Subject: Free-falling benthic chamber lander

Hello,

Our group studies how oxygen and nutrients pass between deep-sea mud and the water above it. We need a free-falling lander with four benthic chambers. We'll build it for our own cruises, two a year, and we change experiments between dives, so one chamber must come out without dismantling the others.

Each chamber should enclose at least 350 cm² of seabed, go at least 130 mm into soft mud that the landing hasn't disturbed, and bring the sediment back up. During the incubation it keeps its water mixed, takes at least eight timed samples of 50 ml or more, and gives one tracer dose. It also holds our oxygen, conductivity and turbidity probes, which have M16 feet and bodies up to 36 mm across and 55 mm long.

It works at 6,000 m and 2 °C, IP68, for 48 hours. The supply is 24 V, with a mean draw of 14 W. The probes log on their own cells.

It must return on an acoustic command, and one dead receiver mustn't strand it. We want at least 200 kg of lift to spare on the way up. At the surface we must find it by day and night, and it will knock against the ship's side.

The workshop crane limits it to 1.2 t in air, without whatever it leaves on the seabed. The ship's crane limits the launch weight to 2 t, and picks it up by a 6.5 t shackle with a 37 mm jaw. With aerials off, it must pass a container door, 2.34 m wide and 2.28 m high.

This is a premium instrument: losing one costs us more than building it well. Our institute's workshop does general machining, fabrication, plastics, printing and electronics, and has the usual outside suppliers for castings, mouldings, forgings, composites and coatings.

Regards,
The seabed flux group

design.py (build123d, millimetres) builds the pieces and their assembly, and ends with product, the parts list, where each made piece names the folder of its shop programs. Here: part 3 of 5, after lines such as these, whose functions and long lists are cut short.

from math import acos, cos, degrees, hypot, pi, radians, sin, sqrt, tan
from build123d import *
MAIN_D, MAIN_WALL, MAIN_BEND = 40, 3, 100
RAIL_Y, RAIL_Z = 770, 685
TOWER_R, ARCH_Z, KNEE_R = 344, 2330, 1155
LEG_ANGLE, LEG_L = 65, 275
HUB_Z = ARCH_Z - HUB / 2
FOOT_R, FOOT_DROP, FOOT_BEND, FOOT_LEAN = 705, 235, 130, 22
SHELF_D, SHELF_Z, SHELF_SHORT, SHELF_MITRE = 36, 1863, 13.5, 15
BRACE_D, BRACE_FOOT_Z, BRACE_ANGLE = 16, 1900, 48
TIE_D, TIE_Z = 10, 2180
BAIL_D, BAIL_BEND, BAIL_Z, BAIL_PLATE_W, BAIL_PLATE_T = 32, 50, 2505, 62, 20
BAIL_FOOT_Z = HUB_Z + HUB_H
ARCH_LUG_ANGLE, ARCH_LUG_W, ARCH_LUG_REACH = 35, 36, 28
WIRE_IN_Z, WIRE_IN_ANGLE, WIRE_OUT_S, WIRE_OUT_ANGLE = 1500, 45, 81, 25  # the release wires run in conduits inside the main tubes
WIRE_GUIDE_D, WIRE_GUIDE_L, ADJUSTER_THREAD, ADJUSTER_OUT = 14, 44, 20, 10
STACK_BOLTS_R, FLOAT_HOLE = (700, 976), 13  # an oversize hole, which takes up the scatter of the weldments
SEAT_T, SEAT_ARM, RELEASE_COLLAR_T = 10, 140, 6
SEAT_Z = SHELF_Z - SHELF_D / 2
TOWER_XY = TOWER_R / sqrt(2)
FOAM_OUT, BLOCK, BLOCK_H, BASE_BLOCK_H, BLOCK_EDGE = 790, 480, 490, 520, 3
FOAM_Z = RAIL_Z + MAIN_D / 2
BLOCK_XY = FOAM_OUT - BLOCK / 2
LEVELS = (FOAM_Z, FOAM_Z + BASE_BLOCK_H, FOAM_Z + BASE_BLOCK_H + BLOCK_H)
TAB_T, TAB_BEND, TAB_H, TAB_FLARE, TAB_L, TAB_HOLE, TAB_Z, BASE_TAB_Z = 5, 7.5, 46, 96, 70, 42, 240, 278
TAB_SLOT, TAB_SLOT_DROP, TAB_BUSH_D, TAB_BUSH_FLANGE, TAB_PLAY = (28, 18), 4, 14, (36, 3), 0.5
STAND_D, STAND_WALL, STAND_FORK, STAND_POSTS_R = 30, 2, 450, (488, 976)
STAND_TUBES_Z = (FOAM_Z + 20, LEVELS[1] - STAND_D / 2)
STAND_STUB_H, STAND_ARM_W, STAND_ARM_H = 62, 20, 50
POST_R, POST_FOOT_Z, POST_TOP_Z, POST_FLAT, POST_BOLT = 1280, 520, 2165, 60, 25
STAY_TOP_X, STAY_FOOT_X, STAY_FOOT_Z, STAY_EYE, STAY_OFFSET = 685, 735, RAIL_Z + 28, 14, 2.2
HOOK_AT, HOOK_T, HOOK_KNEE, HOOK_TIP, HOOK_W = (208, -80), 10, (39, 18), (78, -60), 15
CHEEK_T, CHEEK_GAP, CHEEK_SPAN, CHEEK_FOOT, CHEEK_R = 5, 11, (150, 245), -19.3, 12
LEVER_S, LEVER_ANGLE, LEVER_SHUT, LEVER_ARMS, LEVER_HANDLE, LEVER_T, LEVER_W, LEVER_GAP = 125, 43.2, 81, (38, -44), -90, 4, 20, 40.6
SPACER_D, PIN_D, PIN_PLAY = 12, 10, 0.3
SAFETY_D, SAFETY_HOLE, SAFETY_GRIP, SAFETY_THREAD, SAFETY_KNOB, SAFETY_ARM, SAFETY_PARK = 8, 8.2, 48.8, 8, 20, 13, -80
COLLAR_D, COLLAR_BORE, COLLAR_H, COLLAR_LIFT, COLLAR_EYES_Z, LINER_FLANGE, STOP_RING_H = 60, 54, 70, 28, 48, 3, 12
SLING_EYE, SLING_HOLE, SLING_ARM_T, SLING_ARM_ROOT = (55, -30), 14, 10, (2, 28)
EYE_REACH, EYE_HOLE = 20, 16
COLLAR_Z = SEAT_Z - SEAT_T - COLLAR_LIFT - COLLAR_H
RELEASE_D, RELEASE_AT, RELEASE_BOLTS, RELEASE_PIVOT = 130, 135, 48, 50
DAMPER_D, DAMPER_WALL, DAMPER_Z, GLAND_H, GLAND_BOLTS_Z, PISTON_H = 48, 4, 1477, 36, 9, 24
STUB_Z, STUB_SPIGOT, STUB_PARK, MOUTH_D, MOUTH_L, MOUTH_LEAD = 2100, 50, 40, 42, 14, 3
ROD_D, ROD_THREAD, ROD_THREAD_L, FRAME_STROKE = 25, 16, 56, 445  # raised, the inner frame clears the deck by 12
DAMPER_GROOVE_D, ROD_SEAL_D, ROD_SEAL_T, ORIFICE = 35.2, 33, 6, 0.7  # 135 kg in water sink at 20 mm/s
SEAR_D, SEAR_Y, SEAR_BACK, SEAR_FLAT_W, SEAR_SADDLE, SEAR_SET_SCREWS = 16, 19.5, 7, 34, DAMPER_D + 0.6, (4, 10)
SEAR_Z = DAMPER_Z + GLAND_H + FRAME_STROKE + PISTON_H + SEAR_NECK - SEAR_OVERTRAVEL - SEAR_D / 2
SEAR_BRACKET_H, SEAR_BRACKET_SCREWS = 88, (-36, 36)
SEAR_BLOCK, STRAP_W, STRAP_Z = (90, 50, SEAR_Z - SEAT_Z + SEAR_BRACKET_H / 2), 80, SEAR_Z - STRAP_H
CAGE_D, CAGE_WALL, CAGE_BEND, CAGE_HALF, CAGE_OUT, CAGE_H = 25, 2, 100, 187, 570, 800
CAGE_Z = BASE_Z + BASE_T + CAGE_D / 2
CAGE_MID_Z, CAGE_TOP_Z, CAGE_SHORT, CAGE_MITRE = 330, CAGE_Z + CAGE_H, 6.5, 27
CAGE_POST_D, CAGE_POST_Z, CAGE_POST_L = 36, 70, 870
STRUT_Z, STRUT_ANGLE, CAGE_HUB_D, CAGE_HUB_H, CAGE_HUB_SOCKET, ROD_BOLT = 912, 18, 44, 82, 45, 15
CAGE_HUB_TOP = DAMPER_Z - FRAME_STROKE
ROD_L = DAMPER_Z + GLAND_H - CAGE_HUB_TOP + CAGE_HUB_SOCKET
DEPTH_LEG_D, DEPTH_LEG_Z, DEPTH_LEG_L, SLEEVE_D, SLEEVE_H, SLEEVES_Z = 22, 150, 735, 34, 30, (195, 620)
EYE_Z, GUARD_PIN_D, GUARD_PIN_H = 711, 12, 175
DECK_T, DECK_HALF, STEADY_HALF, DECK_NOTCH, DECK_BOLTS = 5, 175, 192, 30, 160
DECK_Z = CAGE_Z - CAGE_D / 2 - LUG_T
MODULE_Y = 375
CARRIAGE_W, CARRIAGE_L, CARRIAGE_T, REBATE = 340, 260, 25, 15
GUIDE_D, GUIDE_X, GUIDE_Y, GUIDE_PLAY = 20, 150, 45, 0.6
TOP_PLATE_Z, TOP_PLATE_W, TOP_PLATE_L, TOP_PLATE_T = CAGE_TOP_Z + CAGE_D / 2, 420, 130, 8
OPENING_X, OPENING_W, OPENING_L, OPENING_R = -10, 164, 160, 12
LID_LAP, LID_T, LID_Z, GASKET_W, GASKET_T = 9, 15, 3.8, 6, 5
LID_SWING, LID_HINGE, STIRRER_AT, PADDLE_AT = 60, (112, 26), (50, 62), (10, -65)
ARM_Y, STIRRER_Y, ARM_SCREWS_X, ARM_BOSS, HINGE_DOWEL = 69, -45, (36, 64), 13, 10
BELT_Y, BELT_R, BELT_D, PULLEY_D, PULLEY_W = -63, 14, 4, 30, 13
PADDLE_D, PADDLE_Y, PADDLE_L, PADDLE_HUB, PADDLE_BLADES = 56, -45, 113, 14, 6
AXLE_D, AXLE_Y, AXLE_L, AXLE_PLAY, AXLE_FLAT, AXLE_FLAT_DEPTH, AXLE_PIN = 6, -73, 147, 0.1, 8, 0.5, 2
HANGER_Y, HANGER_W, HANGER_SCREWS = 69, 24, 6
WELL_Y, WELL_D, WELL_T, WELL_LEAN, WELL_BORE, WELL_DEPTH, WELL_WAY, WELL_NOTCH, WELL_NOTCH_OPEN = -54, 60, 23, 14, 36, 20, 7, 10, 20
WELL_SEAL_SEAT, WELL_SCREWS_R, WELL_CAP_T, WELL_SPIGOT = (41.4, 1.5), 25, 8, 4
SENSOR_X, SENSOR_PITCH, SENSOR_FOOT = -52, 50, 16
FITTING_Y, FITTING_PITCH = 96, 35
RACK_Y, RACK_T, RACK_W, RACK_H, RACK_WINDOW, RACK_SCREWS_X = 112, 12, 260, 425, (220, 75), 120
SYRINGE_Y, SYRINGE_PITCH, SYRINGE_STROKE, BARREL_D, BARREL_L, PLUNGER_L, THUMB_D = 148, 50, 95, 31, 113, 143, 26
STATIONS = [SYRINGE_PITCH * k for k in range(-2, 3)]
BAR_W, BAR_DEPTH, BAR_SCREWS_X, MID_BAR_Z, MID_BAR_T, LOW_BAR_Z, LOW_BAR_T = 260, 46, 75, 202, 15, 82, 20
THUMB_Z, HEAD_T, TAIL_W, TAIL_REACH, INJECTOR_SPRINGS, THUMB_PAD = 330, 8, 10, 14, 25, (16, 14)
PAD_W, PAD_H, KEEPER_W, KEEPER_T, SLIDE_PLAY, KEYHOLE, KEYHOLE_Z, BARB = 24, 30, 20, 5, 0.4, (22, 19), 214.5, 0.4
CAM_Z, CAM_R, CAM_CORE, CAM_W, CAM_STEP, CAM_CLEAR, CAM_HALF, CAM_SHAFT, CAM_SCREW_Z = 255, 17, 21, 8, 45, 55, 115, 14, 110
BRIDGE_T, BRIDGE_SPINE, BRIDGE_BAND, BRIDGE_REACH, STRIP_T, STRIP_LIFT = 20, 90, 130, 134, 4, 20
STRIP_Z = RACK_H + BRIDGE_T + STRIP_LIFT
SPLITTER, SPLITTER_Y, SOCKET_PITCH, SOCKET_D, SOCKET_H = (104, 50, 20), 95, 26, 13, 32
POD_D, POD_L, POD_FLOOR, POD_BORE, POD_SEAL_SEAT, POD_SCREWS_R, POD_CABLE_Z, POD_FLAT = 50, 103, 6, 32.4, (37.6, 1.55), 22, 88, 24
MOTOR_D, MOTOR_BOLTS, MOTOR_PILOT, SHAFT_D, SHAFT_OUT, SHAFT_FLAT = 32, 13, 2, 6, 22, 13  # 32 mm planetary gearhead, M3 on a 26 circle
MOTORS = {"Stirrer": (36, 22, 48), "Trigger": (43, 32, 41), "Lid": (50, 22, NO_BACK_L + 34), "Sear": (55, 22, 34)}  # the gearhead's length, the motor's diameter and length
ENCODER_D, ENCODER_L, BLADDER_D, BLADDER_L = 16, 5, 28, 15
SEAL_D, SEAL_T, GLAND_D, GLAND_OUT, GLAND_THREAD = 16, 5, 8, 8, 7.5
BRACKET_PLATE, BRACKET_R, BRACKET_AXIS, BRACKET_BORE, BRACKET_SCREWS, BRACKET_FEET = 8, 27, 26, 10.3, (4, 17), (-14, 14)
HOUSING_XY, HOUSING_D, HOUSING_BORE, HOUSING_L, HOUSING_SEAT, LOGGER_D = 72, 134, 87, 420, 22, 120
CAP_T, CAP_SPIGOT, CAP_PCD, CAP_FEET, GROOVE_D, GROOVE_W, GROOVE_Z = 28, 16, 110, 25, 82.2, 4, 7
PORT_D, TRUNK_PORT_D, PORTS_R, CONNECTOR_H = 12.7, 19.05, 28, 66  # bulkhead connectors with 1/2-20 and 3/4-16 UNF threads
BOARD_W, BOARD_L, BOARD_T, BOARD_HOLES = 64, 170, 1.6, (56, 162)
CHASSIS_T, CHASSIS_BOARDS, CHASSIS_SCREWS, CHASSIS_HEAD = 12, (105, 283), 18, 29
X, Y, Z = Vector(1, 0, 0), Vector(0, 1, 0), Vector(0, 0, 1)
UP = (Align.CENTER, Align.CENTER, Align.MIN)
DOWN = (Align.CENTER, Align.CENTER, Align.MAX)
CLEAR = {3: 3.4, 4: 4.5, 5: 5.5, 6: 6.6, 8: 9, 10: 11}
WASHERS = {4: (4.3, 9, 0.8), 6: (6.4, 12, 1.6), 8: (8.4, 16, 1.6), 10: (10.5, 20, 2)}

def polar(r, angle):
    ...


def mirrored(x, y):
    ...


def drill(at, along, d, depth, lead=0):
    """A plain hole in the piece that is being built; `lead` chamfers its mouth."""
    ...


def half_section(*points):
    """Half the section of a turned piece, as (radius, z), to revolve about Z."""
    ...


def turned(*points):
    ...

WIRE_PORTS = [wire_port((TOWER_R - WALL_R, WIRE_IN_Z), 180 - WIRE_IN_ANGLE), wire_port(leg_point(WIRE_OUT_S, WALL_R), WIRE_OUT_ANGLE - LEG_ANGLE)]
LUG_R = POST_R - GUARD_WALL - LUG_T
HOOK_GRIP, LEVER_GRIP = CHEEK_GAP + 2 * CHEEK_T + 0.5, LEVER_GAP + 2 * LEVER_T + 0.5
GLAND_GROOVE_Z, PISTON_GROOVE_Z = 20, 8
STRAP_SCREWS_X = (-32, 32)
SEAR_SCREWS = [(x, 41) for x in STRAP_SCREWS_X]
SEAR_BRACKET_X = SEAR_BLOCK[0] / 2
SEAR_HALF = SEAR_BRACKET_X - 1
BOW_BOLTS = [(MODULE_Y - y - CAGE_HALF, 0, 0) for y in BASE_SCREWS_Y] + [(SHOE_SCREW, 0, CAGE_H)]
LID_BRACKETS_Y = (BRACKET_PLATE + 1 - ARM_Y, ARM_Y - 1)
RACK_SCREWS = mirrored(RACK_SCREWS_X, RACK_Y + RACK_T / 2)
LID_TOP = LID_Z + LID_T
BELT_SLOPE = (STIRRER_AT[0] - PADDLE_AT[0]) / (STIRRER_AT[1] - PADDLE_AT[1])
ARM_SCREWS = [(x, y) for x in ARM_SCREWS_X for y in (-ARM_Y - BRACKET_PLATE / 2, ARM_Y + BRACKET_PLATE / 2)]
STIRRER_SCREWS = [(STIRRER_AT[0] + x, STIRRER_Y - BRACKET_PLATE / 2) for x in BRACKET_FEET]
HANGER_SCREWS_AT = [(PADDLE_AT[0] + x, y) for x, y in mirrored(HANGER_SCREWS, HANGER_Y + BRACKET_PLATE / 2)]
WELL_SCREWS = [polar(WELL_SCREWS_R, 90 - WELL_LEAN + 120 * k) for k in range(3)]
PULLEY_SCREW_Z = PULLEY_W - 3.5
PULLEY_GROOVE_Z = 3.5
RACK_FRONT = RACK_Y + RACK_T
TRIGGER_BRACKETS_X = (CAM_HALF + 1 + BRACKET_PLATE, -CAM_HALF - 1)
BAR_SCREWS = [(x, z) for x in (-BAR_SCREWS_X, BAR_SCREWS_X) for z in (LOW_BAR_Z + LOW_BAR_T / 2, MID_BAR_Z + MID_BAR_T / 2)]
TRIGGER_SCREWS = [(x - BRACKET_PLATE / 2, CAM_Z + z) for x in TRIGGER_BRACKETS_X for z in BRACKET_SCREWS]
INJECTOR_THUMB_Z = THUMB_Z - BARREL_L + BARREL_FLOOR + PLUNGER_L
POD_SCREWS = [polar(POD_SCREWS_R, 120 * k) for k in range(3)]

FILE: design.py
# ======== Pressure housings: 180 MPa (von Mises) in the wall at 6000 m, so that grade 2 bears a proof test at 1.5 times that depth

CAP_SCREWS = [polar(CAP_PCD / 2, 120 * k) for k in range(3)]
BATTERY_PORTS = [polar(PORTS_R, 90), polar(PORTS_R, 270)]
TRUNK_PORTS = [polar(PORTS_R, 90 * k + 45) for k in range(4)]


def make_pressure_tube():
    r, seat, bore = HOUSING_D / 2, HOUSING_BORE / 2, HOUSING_BORE / 2 - 0.5
    end = [(seat + 1, 0), (seat, 2), (seat, HOUSING_SEAT), (bore, HOUSING_SEAT + 1)]
    with BuildPart() as tube:
        revolve(half_section((r, 0), (r, HOUSING_L), *[(x, HOUSING_L - z) for x, z in end], *end[::-1]), Axis.Z)
        for x, y in CAP_SCREWS:
            drill((x, y, 0), (0, 0, 1), 6, 17)
            drill((x, -y, HOUSING_L), (0, 0, -1), 6, 17)
    return tube.part


def end_cap(ports):
    """Its spigot points to +Z, with a groove for a 3 mm O-ring."""
    r, spigot = HOUSING_D / 2, HOUSING_BORE / 2 - 0.05
    with BuildPart() as cap:
        revolve(half_section((0, -CAP_T), (r, -CAP_T), (r, 0), (spigot, 0), (spigot, GROOVE_Z), (GROOVE_D / 2, GROOVE_Z), (GROOVE_D / 2, GROOVE_Z + GROOVE_W), (spigot, GROOVE_Z + GROOVE_W),
                             (spigot, CAP_SPIGOT - 1), (spigot - 1, CAP_SPIGOT), (0, CAP_SPIGOT)), Axis.Z)
        for at in CAP_SCREWS:
            drill((*at, -CAP_T), (0, 0, 1), CLEAR[6], CAP_T)
            drill((*at, -CAP_T), (0, 0, 1), 11, 7)
        for at in ports:
            drill((*at, -CAP_T), (0, 0, 1), PORT_D, CAP_T + CAP_SPIGOT)
        for y in () if ports else (-CAP_FEET, CAP_FEET):
            drill((0, y, -CAP_T), (0, 0, 1), 8, 16)
    return cap.part


def make_foot_cap():
    return end_cap([])


def make_battery_cap():
    return end_cap([*BATTERY_PORTS, (0, 0)])


def make_controller_cap():
    with BuildPart() as cap:
        add(end_cap([(0, 0)]))
        for at in TRUNK_PORTS:
            drill((*at, -CAP_T), (0, 0, 1), TRUNK_PORT_D, CAP_T + CAP_SPIGOT)
        for x in (-CHASSIS_SCREWS, CHASSIS_SCREWS):
            drill((x, 0, CAP_SPIGOT), (0, 0, -1), 6, 16)
    return cap.part


def make_cap_seal():
    with BuildPart() as seal:
        Torus(GROOVE_D / 2 + 1.4, 1.5)
    return seal.part


def connector(thread_d, body_d):
    """Drawn with its keyed plug mated."""
    r = body_d / 2
    with BuildPart() as plug:
        revolve(half_section((0, -18), (thread_d / 2, -18), (thread_d / 2, 0), (r - 1.5, 0), (r - 1.5, 20), (r, 20), (r, 45), (r - 1.5, 45), (6.5, CONNECTOR_H), (0, CONNECTOR_H)), Axis.Z)
        extrude(hexagon(thread_d + 6.3), 8)
    return plug.part


def make_bulkhead_connector():
    return connector(PORT_D, 19)


def make_trunk_connector():
    return connector(TRUNK_PORT_D, 28)


def make_relief_valve():
    with BuildPart() as valve:
        extrude(hexagon(19), 14)
        Cylinder(PORT_D / 2, 18, align=DOWN)
    return valve.part


ROOM_L = HOUSING_L - 2 * CAP_SPIGOT


def make_battery_pack():
    """Five layers of fourteen 18650 cells, under their protection board."""
    return turned((0, 0), (42.5, 0), (42.5, ROOM_L - 7), (0, ROOM_L - 7))


def make_battery_pad():
    with BuildPart() as pad:
        with BuildSketch():
            Circle(42)
            SlotOverall(72, 20, rotation=90, mode=Mode.SUBTRACT)
        extrude(amount=10)
    return pad.part


BOARD_SCREWS = mirrored(BOARD_HOLES[0] / 2, BOARD_HOLES[1] / 2)


def make_board_chassis():
    """Slides into the housing's bore, and carries two boards on each face."""
    with BuildPart() as chassis:
        with BuildSketch():
            with Locations((0, ROOM_L)):
                Rectangle(HOUSING_BORE - 3, ROOM_L - 3, align=(Align.CENTER, Align.MAX))
                RectangleRounded(18, 30, 6, mode=Mode.SUBTRACT)
            with Locations(*[(0, y) for y in CHASSIS_BOARDS]):
                RectangleRounded(BOARD_W - 3, BOARD_L - 18, 6, mode=Mode.SUBTRACT)
        extrude(amount=CHASSIS_T / 2, both=True)
        with Locations(*[(x, y + middle) for middle in CHASSIS_BOARDS for x, y in BOARD_SCREWS]):
            Hole(CLEAR[3] / 2)
        for x in (-CHASSIS_SCREWS, CHASSIS_SCREWS):
            drill((x, ROOM_L, 0), (0, -1, 0), CLEAR[6], CHASSIS_HEAD)
    return chassis.part


def make_module_board():
    with BuildPart() as board:
        with BuildSketch():
            Rectangle(BOARD_W, BOARD_L)
            with Locations(*BOARD_SCREWS):
                Circle(1.6, mode=Mode.SUBTRACT)
        extrude(amount=BOARD_T)
    return board.part


LOGGER_H = 400


def make_logger():
    with BuildPart() as logger:
        Cylinder(LOGGER_D / 2, LOGGER_H, align=UP)
        with Locations(*[(*at, LOGGER_H) for at in TRUNK_PORTS]):
            Cylinder(9, CONNECTOR_H, align=UP)
        for y in (-CAP_FEET, CAP_FEET):
            drill((0, y, 0), (0, 0, 1), 8, 16)
    return logger.part


# ======== Standard parts

def hexagon(across):
    with BuildSketch() as section:
        RegularPolygon(across / 2, 6, major_radius=False)
    return section.sketch


FLATS = {3: 5.5, 4: 7, 6: 10, 8: 13, 10: 16}


def make_hex_bolt(d, length):
    with BuildPart() as bolt:
        extrude(hexagon(FLATS[d]), {6: 4, 8: 5.3, 10: 6.4}[d])
        Cylinder(d / 2, length, align=DOWN)
    return bolt.part


def make_cap_screw(d, length):
    with BuildPart() as screw:
        Cylinder(FLATS[d] / 2, d, align=UP)
        Cylinder(d / 2, length, align=DOWN)
        extrude(Plane.XY.offset(d) * hexagon({3: 2.5, 4: 3, 6: 5, 8: 6}[d]), -0.55 * d, mode=Mode.SUBTRACT)
    return screw.part


def make_countersunk_screw(d, length):
    return turned((0, -length), (d / 2, -length), (d / 2, -0.62 * d), (1.12 * d, 0), (0, 0))


def make_set_screw(d, length):
    return turned((0, -length), (0.39 * d, -length), (d / 2, 0.12 * d - length), (d / 2, 0), (0, 0))


def make_tapping_screw(d, length):
    return turned((0, -length), (0.1 * d, -length), (d / 2, 0.8 * d - length), (d / 2, 0), (0.95 * d, 0), (0.95 * d, 0.48 * d), (0.64 * d, 0.83 * d), (0, 0.83 * d))


def make_lock_nut(d):
    with BuildPart() as nut:
        extrude(hexagon(FLATS[d]), {3: 2.4, 6: 5.2, 10: 8.4}[d])
        Cylinder(FLATS[d] / 2 - 0.5, {3: 4, 6: 7, 10: 11.4}[d], align=UP)
        Hole(d / 2)
    return nut.part


def make_dowel(d, length):
    return turned((0, 0), (0.4 * d, 0), (d / 2, 0.1 * d), (d / 2, length - 0.1 * d), (0.4 * d, length), (0, length))


def make_spring_pin(d, length):
    return turned((0.3 * d, 0), (0.42 * d, 0), (d / 2, 0.2 * d), (d / 2, length - 0.2 * d), (0.42 * d, length), (0.3 * d, length))


def make_washer(sizes):
    bore, outside, thickness = sizes
    return turned((bore / 2, 0), (outside / 2, 0), (outside / 2, thickness), (bore / 2, thickness))


def make_e_clip():
    with BuildPart() as e_clip:
        with BuildSketch():
            Circle(8)
            Circle(4, mode=Mode.SUBTRACT)
            with Locations((8, 0)):
                Rectangle(16, 6.5, mode=Mode.SUBTRACT)
        extrude(amount=1)
    return e_clip.part


# ======== Where each copy stands, and the order in which it goes in

PLACES, BODIES = {}, {"carrier frame": []}
JOINS, JOINTS, STOPS, COUPLES, FOLLOWERS, SPRINGS, DRIVES, CABLES, TOOLS, DIGS = ([] for _ in range(10))
TURNS = [Rot(0, 0, 90 * k) for k in range(4)]
DIAGONALS = [turn * Rot(0, 0, 45) for turn in TURNS]
TALL = (1, 3)  # the corners with three blocks


def frame(origin=(0, 0, 0), z=Z, x=None):
    return Plane(origin, x_dir=x, z_dir=z).location


def numbers(vector):
    return [round(v, 4) + 0.0 for v in vector]


def copies(piece, shape):
    return [place * shape for place in PLACES[piece]]


def join(how, first, others):
    JOINS.extend([first, other, how] for other in ([others] if isinstance(others, str) else others))


class Bench:
    """Places copies in a frame of its own, on one body, and notes the steps that put them together."""

    def __init__(self, base, body, steps):
        self.base, self.body, self.steps = base, body, steps

    def at(self, place=Location(), body=None):
        return Bench(self.base * place, body or self.body, self.steps)

    def aside(self):
        return Bench(self.base, self.body, [])

    def point(self, p):
        return numbers((self.base * Pos(*p)).position)

    def way(self, v):
        return numbers(((self.base * Pos(*v)).position - self.base.position).normalized())

    def place(self, piece, place=Location(), body=None):
        PLACES.setdefault(piece, []).append(self.base * place)
        name = f"{piece}-{len(PLACES[piece])}"
        BODIES.setdefault(body or self.body, []).append(name)
        return name

    def step(self, names, way=None, travel=0, **words):
        """`way` is where the pieces come from, or a list of straight moves from their place outward."""
        if isinstance(way, list):
            words["path"] = [numbers(Vector(self.way(move)) * move.length) for move in way]
        elif way is not None:
            words.update({"from": self.way(way), "travel": travel})
        self.steps.append({"put": list(names), **words})
        return names

    def fit(self, piece, place=Location(), way=None, travel=0, body=None, **words):
        return self.step([self.place(piece, place, body)], way, travel, **words)[0]

    def fit_all(self, piece, places, way=None, travel=0):
        return self.step([self.place(piece, place) for place in places], way, travel)

    def screw(self, piece, points, head, washer=0):
        """Screws whose heads, or washers of that size, bear at the points, on the side `head`."""
        if washer:
            self.fit_all(f"Washer M{washer}", [frame(p, head) for p in points], head, 12)
            points = [Vector(*p) + head * WASHERS[washer][2] for p in points]
        return self.fit_all(piece, [frame(p, head) for p in points], head, int(piece.rpartition("x")[2]) + 2)

    def mount(self, group, name, way, travel=0):
        self.steps.append({"group": name, "steps": group.steps})
        self.step(["@" + name], way, travel)

    def joint(self, name, kind, at, axis, span=None, **words):
        JOINTS.append({"name": name, "type": kind, "on": self.body, "moves": name, "at": self.point(at), "axis": self.way(axis), **({"range": span} if span else {}), **words})

    def along(self, points, start=None, end=None):
        """Points of a cable on this body, each with its direction; a single point takes that of `start`."""
        p = [Vector(*q) for q in points]
        ways = [start or p[1] - p[0], *[(c - b).normalized() + (b - a).normalized() for a, b, c in zip(p, p[1:], p[2:])]]
        if len(p) > 1:
            ways.append(end or p[-1] - p[-2])
        return [[self.body, self.point(q), self.way(w)] for q, w in zip(p, ways)]


def cable(d, through, finish="black rubber"):
    CABLES.append({"d": d, "finish": finish, "through": through})


def stop(joint, at, first, second):
    STOPS.append({"joint": joint, "at": at, "between": [first, second]})


def drive(joint, by, rated, peak, speed, **words):
    DRIVES.append({"joint": joint, "by": by, "rated": rated, "peak": peak, "speed": speed, **words})


def build_pod(bench, seat, bracket, kind, rotor, turn=0, flat=0):
    """A pod on its bracket, whose face z = 0 lies at `seat`. Gives the motor's two parts, and the first points of its cable."""
    pod = bench.at(seat * Rot(0, 180, 0) * Rot(0, 0, turn))
    plate = bench.fit(bracket, seat)
    join("press", plate, pod.fit("Shaft seal", Pos(0, 0, -BRACKET_PLATE), -Z, 10))
    unit = pod.step([pod.place(f"{kind} motor"), pod.place(f"{kind} motor shaft", Rot(0, 0, flat), rotor)], Z, 30)
    pod.screw("Sealing screw M3x12", [(x, 0, -BRACKET_PLATE) for x in (-MOTOR_BOLTS, MOTOR_BOLTS)], -Z)
    pod.fit("Pod seal", Pos(0, 0, POD_SEAL_SEAT[1] / 2), Z, POD_L)
    pod.fit("Pod housing", way=Z, travel=POD_L)
    pod.screw("Countersunk screw M3x16", [(*at, -BRACKET_PLATE) for at in POD_SCREWS], -Z)
    pod.fit("Cable gland", frame((POD_FLAT, 0, POD_CABLE_Z), X, Y), X, 10)
    pod.fit("Oil bladder", Pos(0, 0, POD_L), Z, 10)
    gearhead, motor_d, motor_l = MOTORS[kind]
    terminal = (motor_d if gearhead + motor_l > POD_CABLE_Z else ENCODER_D) / 2
    return unit, pod.along([(r, 0, POD_CABLE_Z) for r in (terminal, POD_FLAT + GLAND_OUT + 2)])


SHELF = TURNS[2] * Pos(0, -TOWER_XY, SHELF_Z)
ARCH_LUG_WAY = X.rotate(Axis.Y, -ARCH_LUG_ANGLE)


def weld_carrier(shop):
    """TIG welded in a jig, under argon. Gives the main tubes and the release seat."""
    hub = shop.fit("Tower hub", Pos(0, 0, HUB_Z) * Rot(0, 0, 45))
    eye = shop.aside().at(DIAGONALS[1] * Pos(0, 0, BAIL_FOOT_Z))
    plate = eye.fit("Bail plate")
    join("weld", plate, [eye.fit("Lifting bail", way=Z, travel=BAIL_PLATE_T + 5), hub])
    shop.mount(eye, "bail", Z, 20)
    stub = shop.fit("Damper stub", Pos(0, 0, STUB_Z), -Z, 30)
    join("weld", hub, stub)
    collar = shop.fit("Release collar", Pos(0, 0, HUB_Z - RELEASE_COLLAR_T), -Z, 270)
    join("weld", collar, [stub, hub])
    corners, bracing, mains, shelf = [shop.at(diagonal) for diagonal in DIAGONALS], [], [], {}
    c, s = polar(1, BRACE_ANGLE)
    for corner in corners:
        brace = corner.fit("Brace", frame((TOWER_R, 0, BRACE_FOOT_Z), (s, 0, c), (-c, 0, s)), X, 40)
        bracing.append([brace, corner.fit("Tie rod", frame((TOWER_R, 0, TIE_Z), Z, -X), X, 30)])
        join("weld", brace, [stub, bracing[-1][1]])
    for k in (0, 2):
        half = shop.at(TURNS[k]).aside()
        shelf[k] = half.fit("Shelf tube", SHELF)
        mains += [half.fit("Main tube", diagonal, way, 30) for diagonal, way in zip(DIAGONALS, (X, -X))]
        shop.at(TURNS[k]).mount(half, f"tower half {k // 2 + 1}", Y, 120)
        for j in (1, 3) if k == 0 else ():
            shelf[j] = shop.fit("Shelf tube", TURNS[j] * SHELF, -Y, 30)
    for k, main in enumerate(mains):
        join("weld", main, [hub, *bracing[k], shelf[k], shelf[(k - 1) % 4]])
    seat = shop.fit("Release seat", Pos(0, 0, SEAT_Z - SEAT_T), -Z, 400)
    join("weld", seat, list(shelf.values()))
    rails = []
    for k, turn in enumerate(TURNS):
        side = shop.at(turn)
        rails.append(side.fit("Lower rail", Pos(0, -RAIL_Y, RAIL_Z), -Y, 60))
        join("weld", rails[k], [mains[(k + 2) % 4], mains[(k + 3) % 4]])
        join("weld", rails[k], side.fit_all("Stay lug", [frame((x, -FOAM_OUT, STAY_FOOT_Z), -Y, X) for x in (-STAY_FOOT_X, STAY_FOOT_X)], -Y, 20))
    for k, (corner, main) in enumerate(zip(corners, mains)):
        join("weld", main, corner.fit("U foot", Pos(FOOT_R, 0, RAIL_Z), -Z, 40))
        join("weld", main, corner.fit("Leg lug", frame((LUG_R, 0, POST_FOOT_Z + POST_BOLT), X, Y), X + Z, 40))
        join("weld", main, corner.at(LEG).fit_all("Cheek", [Pos(*HOOK_AT, z) for z in (CHEEK_GAP / 2, -CHEEK_GAP / 2 - CHEEK_T)], -Y, 20))
        join("weld", main, corner.fit("Arch lug", frame((TOWER_R - MAIN_BEND, TAB_T / 2, ARCH_Z - MAIN_BEND), -Y, ARCH_LUG_WAY), ARCH_LUG_WAY, 20))
        for port in WIRE_PORTS:
            guide = corner.at(port.location)
            join("weld", main, guide.fit("Wire guide", way=Z, travel=WIRE_GUIDE_L + 10))
        # The lowest tab's bush rests at the foot of its slot, and so takes the stack's weight off the beam on the crane.
        tabs = [("Top tab", LEVELS[2] + TAB_Z - TAB_SLOT_DROP), ("Stack tab", LEVELS[1] + TAB_Z - TAB_SLOT_DROP), ("Stack tab", FOAM_Z + BASE_TAB_Z + (TAB_SLOT[0] - TAB_BUSH_D) / 2)]
        for piece, z in tabs[:3 if k in TALL else 2]:
            join("weld", main, corner.fit(piece, Pos(TOWER_R + MAIN_D / 2, 0, z), X, 20))
        if k not in TALL:
            weld_stand(shop.at(TURNS[k]), corner, main, rails[(k + 1) % 4], rails[(k + 2) % 4])
    return mains, seat


def weld_stand(square, corner, main, rail_x, rail_y):
    """Carries a stack of two blocks at the height of the others."""
    posts = corner.fit_all("Stand post", [frame((r, 0, RAIL_Z), X, Z) for r in STAND_POSTS_R], Z, 30)
    join("weld", main, posts)
    join("weld", corner.fit("Stand tie", frame((TOWER_R + MAIN_D / 2, TAB_T / 2, FOAM_Z + BASE_TAB_Z), -Y, X), Y, 30), [main, posts[0]])
    beams = []
    for z in STAND_TUBES_Z:
        beams.append(corner.fit("Stand beam", Pos(STAND_POSTS_R[0], 0, z), Z, LEVELS[1] + 20 - z))
        join("weld", beams[-1], posts)
    branches = square.fit_all("Stand branch", [Pos(STAND_FORK, STAND_FORK, z) for z in STAND_TUBES_Z], X, 40)
    branches.append(square.fit("Stand branch", frame((STAND_FORK, STAND_FORK, STAND_TUBES_Z[0]), -Z, Y), Y, 40))
    for branch, beam in zip(branches, beams + beams):
        join("weld", branch, beam)
    join("weld", square.fit("Stand post", frame((RAIL_Y, STAND_FORK, RAIL_Z), Y, Z), Z, 560), [rail_x, *branches[:2]])
    join("weld", square.fit("Stand stub", frame((STAND_FORK, RAIL_Y, RAIL_Z), X, Z), Z, 80), [rail_y, branches[2]])
    for z, out in ((Z, X), (-Z, Y)):
        join("weld", beams[1], square.fit("Stand arm", frame((BLOCK_XY, BLOCK_XY, LEVELS[1] - STAND_ARM_H / 2), z, out), out, 30))


LEG = frame((KNEE_R, 0, RAIL_Z), -Y, (cos(radians(LEG_ANGLE)), 0, -sin(radians(LEG_ANGLE))))
HOOK_RANGE, LEVER_SWING, RELEASE_SWING = [-174.6, 71.1], LEVER_SHUT - LEVER_ANGLE, 90


def stow_safety_pin(middle):
    middle.fit("Safety pin", Pos(0, 0, SAFETY_GRIP / 2), Z, SAFETY_GRIP + 15)
    middle.fit("Thumb nut", frame((0, 0, -SAFETY_GRIP / 2), -Z), -Z, SAFETY_THREAD + 2)

def fit_latch(corner, n, main):
    leg, hook_body, lever_body = corner.at(LEG), f"ballast hook {n}", f"ballast lever {n}"
    hook = leg.fit("Ballast hook", Pos(*HOOK_AT, -HOOK_T / 2), -Y, 40, hook_body)
    lever = leg.at(Pos(LEVER_S, 0, 0) * Rot(0, 0, LEVER_ANGLE), lever_body)
    grip = LEVER_GAP / 2 + LEVER_T
    lever.fit("Lever strap", Pos(0, 0, LEVER_GAP / 2), Z, 20)
    spacers = lever.fit_all("Lever spacer", [Pos(x, 0, -LEVER_GAP / 2) for x in LEVER_ARMS], -Z, 50)
    lever.fit("Lever strap", Pos(0, 0, -grip), -Z, 20)
    lever.screw("Bolt M6x60", [(x, 0, grip) for x in LEVER_ARMS], Z)
    lever.fit_all("Lock nut M6", [frame((x, 0, -grip), -Z) for x in LEVER_ARMS], -Z, 15)
    stow_safety_pin(lever.at(Pos(SAFETY_PARK, 0, 0)))
    for piece, at, length in (("Hook pin", HOOK_AT, HOOK_GRIP), ("Lever pin", (LEVER_S, 0), LEVER_GRIP)):
        pin = leg.fit(piece, Pos(*at, length / 2), Z, length + 10)
        join("snap", pin, leg.fit("Retaining clip", Pos(*at, -length / 2 - 1.15), -X, 20))
    leg.joint(hook_body, "hinge", (*HOOK_AT, 0), Z, HOOK_RANGE, holds_by="load")  # shut, it is held by the lever's catch; freed, the ballast swings it open
    leg.joint(lever_body, "hinge", (LEVER_S, 0, 0), Z, [0, LEVER_SWING])
    for at in HOOK_RANGE:
        stop(hook_body, at, hook, main)
    stop(lever_body, 0, spacers[0], main)
    COUPLES.append({"follows": lever_body, "drive": "wire collar", "ratio": LEVER_SWING / COLLAR_LIFT, "cable": True})
    entry, outlet = (corner.at(port.location) for port in WIRE_PORTS)
    mouth, seat = WIRE_GUIDE_L / 2 + ADJUSTER_OUT, WIRE_GUIDE_L / 2 - ADJUSTER_THREAD
    for guide in (entry, outlet):
        guide.fit("Conduit adjuster", Pos(0, 0, WIRE_GUIDE_L / 2), Z, ADJUSTER_THREAD + 2)
    beside = [(r + dr, 10, RAIL_Z) for r in STACK_BOLTS_R for dr in (-40, 40)]
    run = corner.along([(TOWER_R + 12, 0, WIRE_IN_Z - 55), (TOWER_R + 8, 0, WIRE_IN_Z - 160), (TOWER_R, 0, RAIL_Z + 200), (TOWER_R, 0, RAIL_Z + MAIN_BEND), (TOWER_R + 30, 0, RAIL_Z + 30),
                        (TOWER_R + MAIN_BEND, 0, RAIL_Z), *beside, (KNEE_R - 64, 0, RAIL_Z - 4)]) + leg.along([(20, -9.5, 0)], X + Y * 0.45)
    ends = lambda z: (entry.along([(0, 0, z), (0, 0, -WIRE_GUIDE_L / 2)]), outlet.along([(0, 0, -WIRE_GUIDE_L / 2), (0, 0, z)]))
    # The release wire is 316 rope in a PTFE-lined conduit; the adjusters even out the four.
    cable(6, ends(seat)[0] + run + ends(seat)[1], "black plastic")
    eye = Vector(COLLAR_D / 2 + EYE_REACH, 0, COLLAR_Z + COLLAR_EYES_Z)
    cable(3, corner.at(body="wire collar").along([eye + (X - Z) * 10.5], X - Z) + ends(mouth)[0] + run + ends(mouth)[1]
          + lever.along([(LEVER_ARMS[0], SPACER_D / 2, 0)], -Y), "stainless steel")


def fit_tower(shop, seat):
    """Damper, sear, wire collar and releases."""
    shop.fit("Damper tube", Pos(0, 0, DAMPER_Z), -Z, STUB_Z - SEAT_Z + 30)
    shop.screw("Bolt M10x60", [(DAMPER_D / 2, 0, STUB_Z - STUB_SPIGOT / 2)], X)
    shop.fit("Lock nut M10", frame((-DAMPER_D / 2, 0, STUB_Z - STUB_SPIGOT / 2), -X), -X, 20)
    stow_safety_pin(shop.at(frame((0, 0, STUB_Z + STUB_PARK), X, Y)))
    shop.fit("Sear block", Pos(0, 0, SEAT_Z), [60 * Y, 60 * Z, 300 * Y])
    shop.screw("Screw M4x25", [(*at, SEAT_Z - SEAT_T) for at in SEAR_SCREWS], -Z)
    shop.fit("Sear strap", Pos(0, 0, STRAP_Z), -Y, 320)
    shop.screw("Screw M6x70", [(x, SEAR_BLOCK[1], STRAP_Z) for x in STRAP_SCREWS_X], Y)
    bench = shop.aside()
    motor, sear_lead = build_pod(bench, frame((SEAR_BRACKET_X + BRACKET_PLATE, SEAR_Y, SEAR_Z), -X, -Y), "Sear bracket", "Sear", "sear")
    sear = bench.at(frame((0, SEAR_Y, SEAR_Z), X, Y), "sear")
    sear.fit("Sear", way=-Z, travel=20)
    sear.screw("Set screw M4x5", [(SHAFT_D / 2 + 4.5, 0, SEAR_HALF - z) for z in SEAR_SET_SCREWS], X)
    shop.mount(bench, "sear drive", [90 * X, 60 * Z, 300 * X])
    shop.screw("Screw M4x25", [(SEAR_BRACKET_X + BRACKET_PLATE, SEAR_Y, SEAR_Z + z) for z in SEAR_BRACKET_SCREWS], X)
    shop.joint("sear", "hinge", (0, SEAR_Y, SEAR_Z), X, [0, 90])
    drive("sear", motor, 8, 10, 30)  # 5.3 N m turn it under the frame's weight in water, and 7.4 with 40% more friction

    fork = shop.aside().at(DIAGONALS[2] * Pos(0, 0, COLLAR_Z), "wire collar")
    collar = fork.fit("Wire collar")
    join("weld", collar, [fork.at(turn).fit("Tie eye", frame((COLLAR_D / 2 + EYE_REACH, TAB_T / 2, COLLAR_EYES_Z), -Y, X), X, 10) for turn in TURNS])
    join("weld", collar, fork.fit("Sling arm", frame((0, SLING_ARM_T / 2, 0), -Y, X), X, 10))
    liner = fork.fit("Collar liner", way=-Z, travel=COLLAR_H + 5)
    join("press", collar, liner)
    shop.mount(fork, "collar", -Z, COLLAR_Z - DAMPER_Z + COLLAR_H + 10)
    below = shop.at(DIAGONALS[0] * Pos(0, 0, COLLAR_Z - LINER_FLANGE - STOP_RING_H))
    rest = below.fit("Stop ring", way=-Z, travel=COLLAR_Z - DAMPER_Z + 10)
    below.screw("Set screw M6x8", [(DAMPER_D / 2 + 8, 0, STOP_RING_H / 2)], X)
    shop.joint("wire collar", "slide", (0, 0, COLLAR_Z), Z, [0, COLLAR_LIFT])
    stop("wire collar", 0, liner, rest)
    stop("wire collar", COLLAR_LIFT, collar, seat)
    COUPLES.append({"follows": "wire collar", "drive": "release hook 1", "ratio": COLLAR_LIFT / RELEASE_SWING, "cable": True})

    bench = shop.aside().at(Pos(0, 0, DAMPER_Z + GLAND_H), "inner frame")
    bench.fit("Damper rod")
    piston = bench.fit("Damper piston", way=Z, travel=ROD_THREAD_L + 5)
    bench.fit("Damper seal", Pos(0, 0, PISTON_GROOVE_Z + GROOVE_W / 2), Z, ROD_THREAD_L)
    bench.fit("Sear nut", Pos(0, 0, PISTON_H), Z, ROD_THREAD_L)
    plug = bench.aside().at(Pos(0, 0, -GLAND_H), shop.body)
    gland = plug.fit("Damper gland")
    plug.fit("Damper seal", Pos(0, 0, GLAND_GROOVE_Z + GROOVE_W / 2), Z, 20)
    join("press", gland, plug.fit("Rod seal", Pos(0, 0, GLAND_H - ROD_SEAL_T), Z, 10))
    bench.mount(plug, "gland", -Z, ROD_L + 5)
    shop.mount(bench, "damper", -Z, 100)
    for diagonal in DIAGONALS:
        shop.at(diagonal).screw("Bolt M6x10", [(DAMPER_D / 2, 0, DAMPER_Z + GLAND_BOLTS_Z)], X)

    crooks = []
    for n, turn in enumerate((Rot(0, 0, 90), Rot(0, 0, 0)), 1):
        release, body = shop.at(turn * Pos(-RELEASE_AT, 0, SEAT_Z)), f"release hook {n}"
        unit = release.step([release.place("Acoustic release"), release.place("Release hook", Pos(0, 0, -RELEASE_PIVOT), body), release.place("Release transducer", Pos(0, 0, 554))], Z, 620)
        release.screw("Bolt M8x25", [(0, y, -SEAT_T) for y in (-RELEASE_BOLTS, RELEASE_BOLTS)], -Z)
        release.joint(body, "hinge", (0, 0, -RELEASE_PIVOT), -Y, [0, RELEASE_SWING])
        drive(body, unit[:2], 12, 20, 30)  # its motor only draws a catch inside it, and the load swings the hook
        way = 1 if n == 1 else -1
        crooks.append(release.at(body=body).along([(22, 0, -RELEASE_PIVOT - 37)], (Y * way + X / 4 + Z / 8) * way))
    cable(6, crooks[0] + fork.along([(SLING_EYE[0], y, SLING_EYE[1] + 3) for y in (SLING_ARM_T, -SLING_ARM_T)]) + crooks[1], "grey plastic")  # the sling is 6 mm polyethylene rope
    return piston, gland, sear_lead


def weld_cage(cage):
    posts = cage.fit_all("Cage post", [turn * frame((CAGE_HALF, -CAGE_HALF, CAGE_POST_Z), X, Z) for turn in TURNS])
    top = CAGE_POST_Z + CAGE_POST_L + 20
    for z in (CAGE_Z, CAGE_MID_Z, CAGE_TOP_Z):
        rungs = cage.fit_all("Cage rung", [turn * Pos(0, -CAGE_HALF, z) for turn in TURNS], Z, top - z)
        for k, rung in enumerate(rungs):
            join("weld", rung, [posts[k], posts[k - 1]])
            if z == CAGE_Z:
                join("weld", rung, cage.fit("Deck lug", TURNS[k] * Pos(0, -DECK_BOLTS, DECK_Z), -Z, 20))
        if z == CAGE_MID_Z:
            join("weld", cage.fit("Housing steady", Pos(0, 0, z + CAGE_D / 2), Z, top - z), rungs)
    for k, turn in enumerate(TURNS):
        arm, bows = cage.at(turn).aside(), []
        cross = arm.fit("Cage cross rail", Pos(0, -CAGE_OUT, CAGE_MID_Z))
        for way, post in ((-1, posts[k - 1]), (1, posts[k])):
            bow = arm.at(frame((way * CAGE_HALF, -CAGE_HALF, CAGE_Z), Z, -Y))
            bows.append(bow.fit("Cage bow", way=way * Y, travel=30))
            join("weld", bows[-1], bow.fit_all("Bow sleeve", [Pos(x, y, z - CAGE_D / 2) for x, y, z in BOW_BOLTS], Z, 30))
            rail = arm.fit("Cage side rail", frame((way * CAGE_HALF, -CAGE_HALF, CAGE_MID_Z), -way * Z, -Y), Y, 20)
            join("weld", post, [bows[-1], rail])
            join("weld", bows[-1], rail)
            join("weld", bows[-1], [cross, arm.fit("Tie eye", frame((way * CAGE_HALF, -CAGE_OUT - CAGE_D / 2 - EYE_REACH, EYE_Z), X, -Y) * Pos(0, 0, -TAB_T / 2), -Y, 20)])
        join("weld", cross, arm.fit("Guard pin", frame((0, -CAGE_OUT, CAGE_MID_Z), X, Z), Z, 20))
        join("weld", bows[1], arm.fit_all("Leg sleeve", [Pos(DEPTH_LEG_AT + Z * z) for z in SLEEVES_Z], X - Y, 20))
        join("weld", arm.fit("Top plate", Pos(0, -MODULE_Y, TOP_PLATE_Z), Z, 20), bows)
        cage.at(turn).mount(arm, f"cage arm {k + 1}", -Y, 30)
    c, s = polar(1, STRUT_ANGLE)
    struts = cage.fit_all("Cage strut", [diagonal * frame((CAGE_HALF * sqrt(2), 0, STRUT_Z), (s, 0, c), (-c, 0, s)) for diagonal in DIAGONALS], Z, 60)
    for k, tube in enumerate(struts):
        join("weld", tube, posts[(k + 1) % 4])
    hub = cage.fit("Cage hub", Pos(0, 0, CAGE_HUB_TOP), Z, 80)
    join("weld", hub, struts)
    return hub


DEPTH_LEG_AT = Vector(CAGE_HALF, -CAGE_OUT) + Vector(1, -1).normalized() * (CAGE_D + SLEEVE_D) / 2


def build_paddle(paddle, body, n):
    """The paddle wheel between its belt well and its hanger. Gives the well and the pulley inside it, a twin of the motor's.
    The cap's screws are driven between the blades."""
    face, shaft, lean = frame((0, WELL_Y, 0), -Y, X), frame(z=Y, x=X), Rot(0, WELL_LEAN, 0)
    well = paddle.fit("Belt well", face)
    paddle.fit("Well seal", face * Pos(0, 0, WELL_SEAL_SEAT[1] / 2), Y, 10)
    cap = paddle.aside()
    join("press", cap.fit("Well cap", face), cap.fit("Axle seal", face * Pos(0, 0, -WELL_CAP_T), Y, 10))
    rotor = cap.aside().at(lean, body)
    pinned = [rotor.fit("Paddle wheel", shaft), rotor.fit("Paddle axle", shaft, Y, AXLE_L)]
    join("press", rotor.fit("Spring pin 2x14", Pos(0, 0, -PADDLE_HUB / 2), Z, 40), pinned)
    cap.mount(rotor, f"paddle rotor {n}", Y, 35)
    pulley = cap.at(lean * frame((0, BELT_Y + PULLEY_GROOVE_Z, 0), -Y, X), body)
    driven = pulley.fit("Motor pulley", way=Z, travel=20)
    pulley.screw("Set screw M4x10", [(AXLE_D / 2 - AXLE_FLAT_DEPTH + 10, 0, PULLEY_SCREW_Z)], X)
    paddle.mount(cap, f"well cap {n}", Y, 25)
    paddle.at(face).screw("Countersunk screw M3x16", [(*at, -WELL_CAP_T) for at in WELL_SCREWS], -Z)
    paddle.fit("Paddle hanger", frame((0, HANGER_Y + BRACKET_PLATE, 0), -Y, X), Y, 12)
    return well, driven


def build_lid(carriage, n):
    """The lid with its stirrer, sensors and hinge drive."""
    body, rotor, wheel = f"lid {n}", f"stirrer {n}", f"paddle {n}"
    lid = carriage.aside().at(body=body)
    plate = lid.fit("Lid", Pos(0, 0, LID_Z))
    join("glue", plate, lid.fit("Lid gasket", Pos(OPENING_X, 0, LID_Z), -Z, 10))
    unit = lid.aside()
    stirrer, stirrer_lead = build_pod(unit, frame((STIRRER_AT[0], STIRRER_Y, STIRRER_AT[1]), -Y, X), "Stirrer bracket", "Stirrer", rotor, flat=90)
    pulley = unit.at(frame((STIRRER_AT[0], BELT_Y - PULLEY_GROOVE_Z, STIRRER_AT[1]), Y, Z), rotor)
    driver = pulley.fit("Motor pulley", way=-Z, travel=20)
    pulley.screw("Set screw M4x10", [(SHAFT_D / 2 + 9.5, 0, PULLEY_SCREW_Z)], X)
    lid.mount(unit, f"stirrer drive {n}", Z, 20)
    lid.fit("Drive arm", frame((0, -ARM_Y, 0), -Y, X), Z, 20)
    lid.screw("Screw M4x25", [(x, y, LID_Z) for x, y in STIRRER_SCREWS + ARM_SCREWS if y < 0], -Z, 4)
    hinge = carriage.aside()
    seats = [frame((LID_HINGE[0], y, LID_HINGE[1]), -Y, X) for y in LID_BRACKETS_Y]
    motor, lid_lead = build_pod(hinge, seats[0], "Motor bracket", "Lid", body, turn=180)
    lid.mount(hinge, f"lid drive {n}", Y, 20)
    lid.screw("Set screw M4x10", [(LID_HINGE[0] + SHAFT_D / 2 + 9.5, -ARM_Y - BRACKET_PLATE / 2, LID_HINGE[1])], X)
    idle = lid.aside()
    bearer = idle.fit("Idle arm", frame((0, ARM_Y + BRACKET_PLATE, 0), -Y, X))
    join("press", bearer, idle.fit("Dowel 10x16", frame((LID_HINGE[0], ARM_Y + BRACKET_PLATE, LID_HINGE[1]), -Y), Y, 20))  # with retaining compound
    idle.fit("Pod bracket", seats[1], -Y, 15, carriage.body)
    lid.mount(idle, f"idle hinge {n}", Y, 30)
    lid.screw("Screw M4x25", [(x, y, LID_Z) for x, y in ARM_SCREWS if y > 0], -Z, 4)
    paddle = lid.aside().at(Pos(PADDLE_AT[0], 0, PADDLE_AT[1]))
    well, driven = build_paddle(paddle, wheel, n)
    lid.mount(paddle, f"paddle wheel {n}", -Z, 20)
    join("glue", plate, well)  # with epoxy, all round both slots
    lid.screw("Screw M4x25", [(*at, LID_TOP) for at in HANGER_SCREWS_AT], Z, 4)
    belt = lid.fit("Stirrer belt", frame((PADDLE_AT[0], BELT_Y, PADDLE_AT[1]), Y, (BELT_SLOPE, 0, 1)), in_place="threaded")  # through the lid and the well, and then welded into a loop
    for k, piece in enumerate(("Turbidity sensor", "Oxygen optode", "Conductivity sensor")):
        y = SENSOR_PITCH * (k - 1)
        lid.fit(piece, Pos(SENSOR_X, y, LID_Z), -Z, 30)
        lid.fit("Sensor plug", Pos(SENSOR_X, y, LID_TOP), Z, 20)
        column, row = ((1, 0), (0, 0), (1, 1))[k]
        cable(5, lid.along([(SENSOR_X, y, LID_TOP + 70), (SENSOR_X, y, LID_TOP + 100)]) + carriage.along([(-30, y / 3 + 42, 310)], Z - X / 2) + to_socket(carriage, column, row))
    carriage.mount(lid, f"lid assembly {n}", Z, 110)
    carriage.screw("Screw M4x25", [(LID_HINGE[0] + x, y - BRACKET_PLATE / 2, 10 - CARRIAGE_T) for x in BRACKET_SCREWS for y in LID_BRACKETS_Y], -Z)
    carriage.joint(body, "hinge", (LID_HINGE[0], 0, LID_HINGE[1]), Y, [0, LID_SWING])
    lid.joint(rotor, "hinge", (STIRRER_AT[0], BELT_Y, STIRRER_AT[1]), Y)
    lid.joint(wheel, "hinge", (PADDLE_AT[0], 0, PADDLE_AT[1]), Y)
    COUPLES.append({"follows": wheel, "drive": rotor, "between": [driven, driver], "belt": belt})
    drive(body, motor, 3, 4.5, 30, brake=True)
    drive(rotor, stirrer, 0.25, 0.5, 1800)
    y = STIRRER_Y + POD_CABLE_Z
    cable(5, stirrer_lead + lid.along([(STIRRER_AT[0] - 54, y, STIRRER_AT[1] + 20)], Z) + carriage.along([(85, 25, 300)], Z) + to_socket(carriage, 3, 0))
    y = LID_BRACKETS_Y[0] + POD_CABLE_Z
    cable(5, lid_lead + carriage.along([(LID_HINGE[0] + 52, y, LID_HINGE[1] + 18), (LID_HINGE[0] + 52, y, 100), (GUIDE_X, y, 240), (105, 45, 330)], Z) + to_socket(carriage, 3, 1))


SPLITTER_Z = RACK_H + BRIDGE_T + SPLITTER[2] / 2


def socket_top(column, row):
    return Vector((column - 1.5) * SOCKET_PITCH, SPLITTER_Y + (row - 0.5) * SOCKET_PITCH, RACK_H + BRIDGE_T + SPLITTER[2] + SOCKET_H)


def to_socket(carriage, column, row):
    """The end of a lead that rises through the bridge's window beside the splitter, and loops down into one of its sockets."""
    top = socket_top(column, row)
    out = X if top.X > 0 else -X
    bend = 22 if column in (0, 3) else 40
    rise = top + out * 2 * bend
    return carriage.along([(rise.X, min(rise.Y, RACK_Y - 10), RACK_H - 20), rise], Z, Z) + carriage.along([top + (out + Z) * bend, top], -out, -Z)


def build_rack(side, name, injects):
    """A rack with its five heads. Gives, for each, its joint, its copy, and the places of its eyes along the rack."""
    rack, pulled = side.aside(), []
    plate = rack.fit("Rack plate", frame((0, -RACK_Y, 0), -Y, X))
    for k, x in enumerate(STATIONS):
        body, injector = f"syringe {name}{k + 1}", injects and k == 4
        head = rack.fit("Injector collar" if injector else "Plunger head", Pos(x, -SYRINGE_Y, THUMB_Z), [(KEYHOLE_Z - THUMB_Z) * Z, -40 * Y], body=body)
        pulled.append((body, head, [x - INJECTOR_SPRINGS, x + INJECTOR_SPRINGS] if injector else [x]))
        side.joint(body, "slide", (x, -SYRINGE_Y, THUMB_Z), Z, [-SYRINGE_STROKE, 0])
        stop(body, 0, head, plate)
        tip = (THUMB_Z if injector else MID_BAR_Z) - BARREL_L - 14
        way = [(x, -SYRINGE_Y, 66), (0.85 * x, -SYRINGE_Y + 26, 46), (FITTING_PITCH * (k - 2), -FITTING_Y, 26), (FITTING_PITCH * (k - 2), -FITTING_Y, 16)]
        cable(3, side.at(body=body if injector else None).along([(x, -SYRINGE_Y, tip), (x, -SYRINGE_Y, tip - 5)]) + side.along(way, -Z, -Z), "white plastic")
    bar = rack.fit("Barrel bar", Pos(0, -RACK_FRONT, LOW_BAR_Z), -Y, 20)
    rack.fit("Flange bar", Pos(0, -RACK_FRONT, MID_BAR_Z), -Y, 50)
    rack.screw("Screw M6x25", [(x, -RACK_Y, z) for x, z in BAR_SCREWS], Y)
    rack.fit("Pod bracket", trigger_seat(1), Y, 20)
    rack.screw("Screw M4x25", [(x, -RACK_FRONT, z) for x, z in TRIGGER_SCREWS if x < 0], -Y)
    side.mount(rack, f"rack {name}", -Y, 80)
    side.screw("Screw M6x40", [(x, y, -CARRIAGE_T) for x, y in RACK_SCREWS if y < 0], -Z)
    return bar, pulled


def load_rack(side, bar, pulled):
    """The syringes clip in from the front, and come out that way after each dive."""
    for x, (body, head, eyes) in zip(STATIONS, pulled):
        station = side.at(Pos(x, -SYRINGE_Y, 0))
        if len(eyes) == 1:
            holders, places = (bar, head), ((MID_BAR_Z, None), (THUMB_Z, body))
        else:
            holders, places = (head, station.fit("Plunger post", Pos(0, 0, INJECTOR_THUMB_Z), -Y, 40)), ((THUMB_Z, body), (INJECTOR_THUMB_Z, None))
            station.screw("Tapping screw 5.5x19", [(0, 0, STRIP_Z + STRIP_T)], Z)
        syringe = station.step([station.place(piece, Pos(0, 0, z), on) for piece, (z, on) in zip(("Syringe barrel", "Syringe plunger"), places)], -Y, 50)
        for holder, part in zip(holders, syringe):
            join("snap", holder, part)


def trigger_seat(k):
    return frame((TRIGGER_BRACKETS_X[k], BRACKET_AXIS - RACK_Y, CAM_Z), -X, Z)


def fit_trigger(side, name):
    body, bench, axis = f"trigger {name}", side.aside(), (0, BRACKET_AXIS - RACK_Y, CAM_Z)
    motor, lead = build_pod(bench, trigger_seat(0), "Motor bracket", "Trigger", body, turn=180, flat=90)
    shaft = bench.at(frame(axis, X, -Y), body)
    shaft.fit("Trigger shaft", way=-Z, travel=30)
    shaft.fit("Cam sleeve", way=-Z, travel=2 * CAM_HALF + 15)
    shaft.screw("Set screw M4x8", [(SHAFT_D / 2 + 7.5, 0, CAM_SCREW_Z)], X)
    side.mount(bench, f"trigger drive {name}", X, 240)
    side.fit_all("Screw M4x25", [frame((x, -RACK_FRONT, z), -Y) for x, z in TRIGGER_SCREWS if x > 0], [-110 * Y, -60 * X, 600 * Z])
    side.joint(body, "hinge", axis, X, [-5 * CAM_STEP, 0])
    drive(body, motor, 4, 5, 30)  # 2.4 N m turn it under six cocked springs
    return lead + side.along([(180, axis[1] - 4, 338), (125, axis[1] - 8, 358)], Z - X, Z / 2 - X)
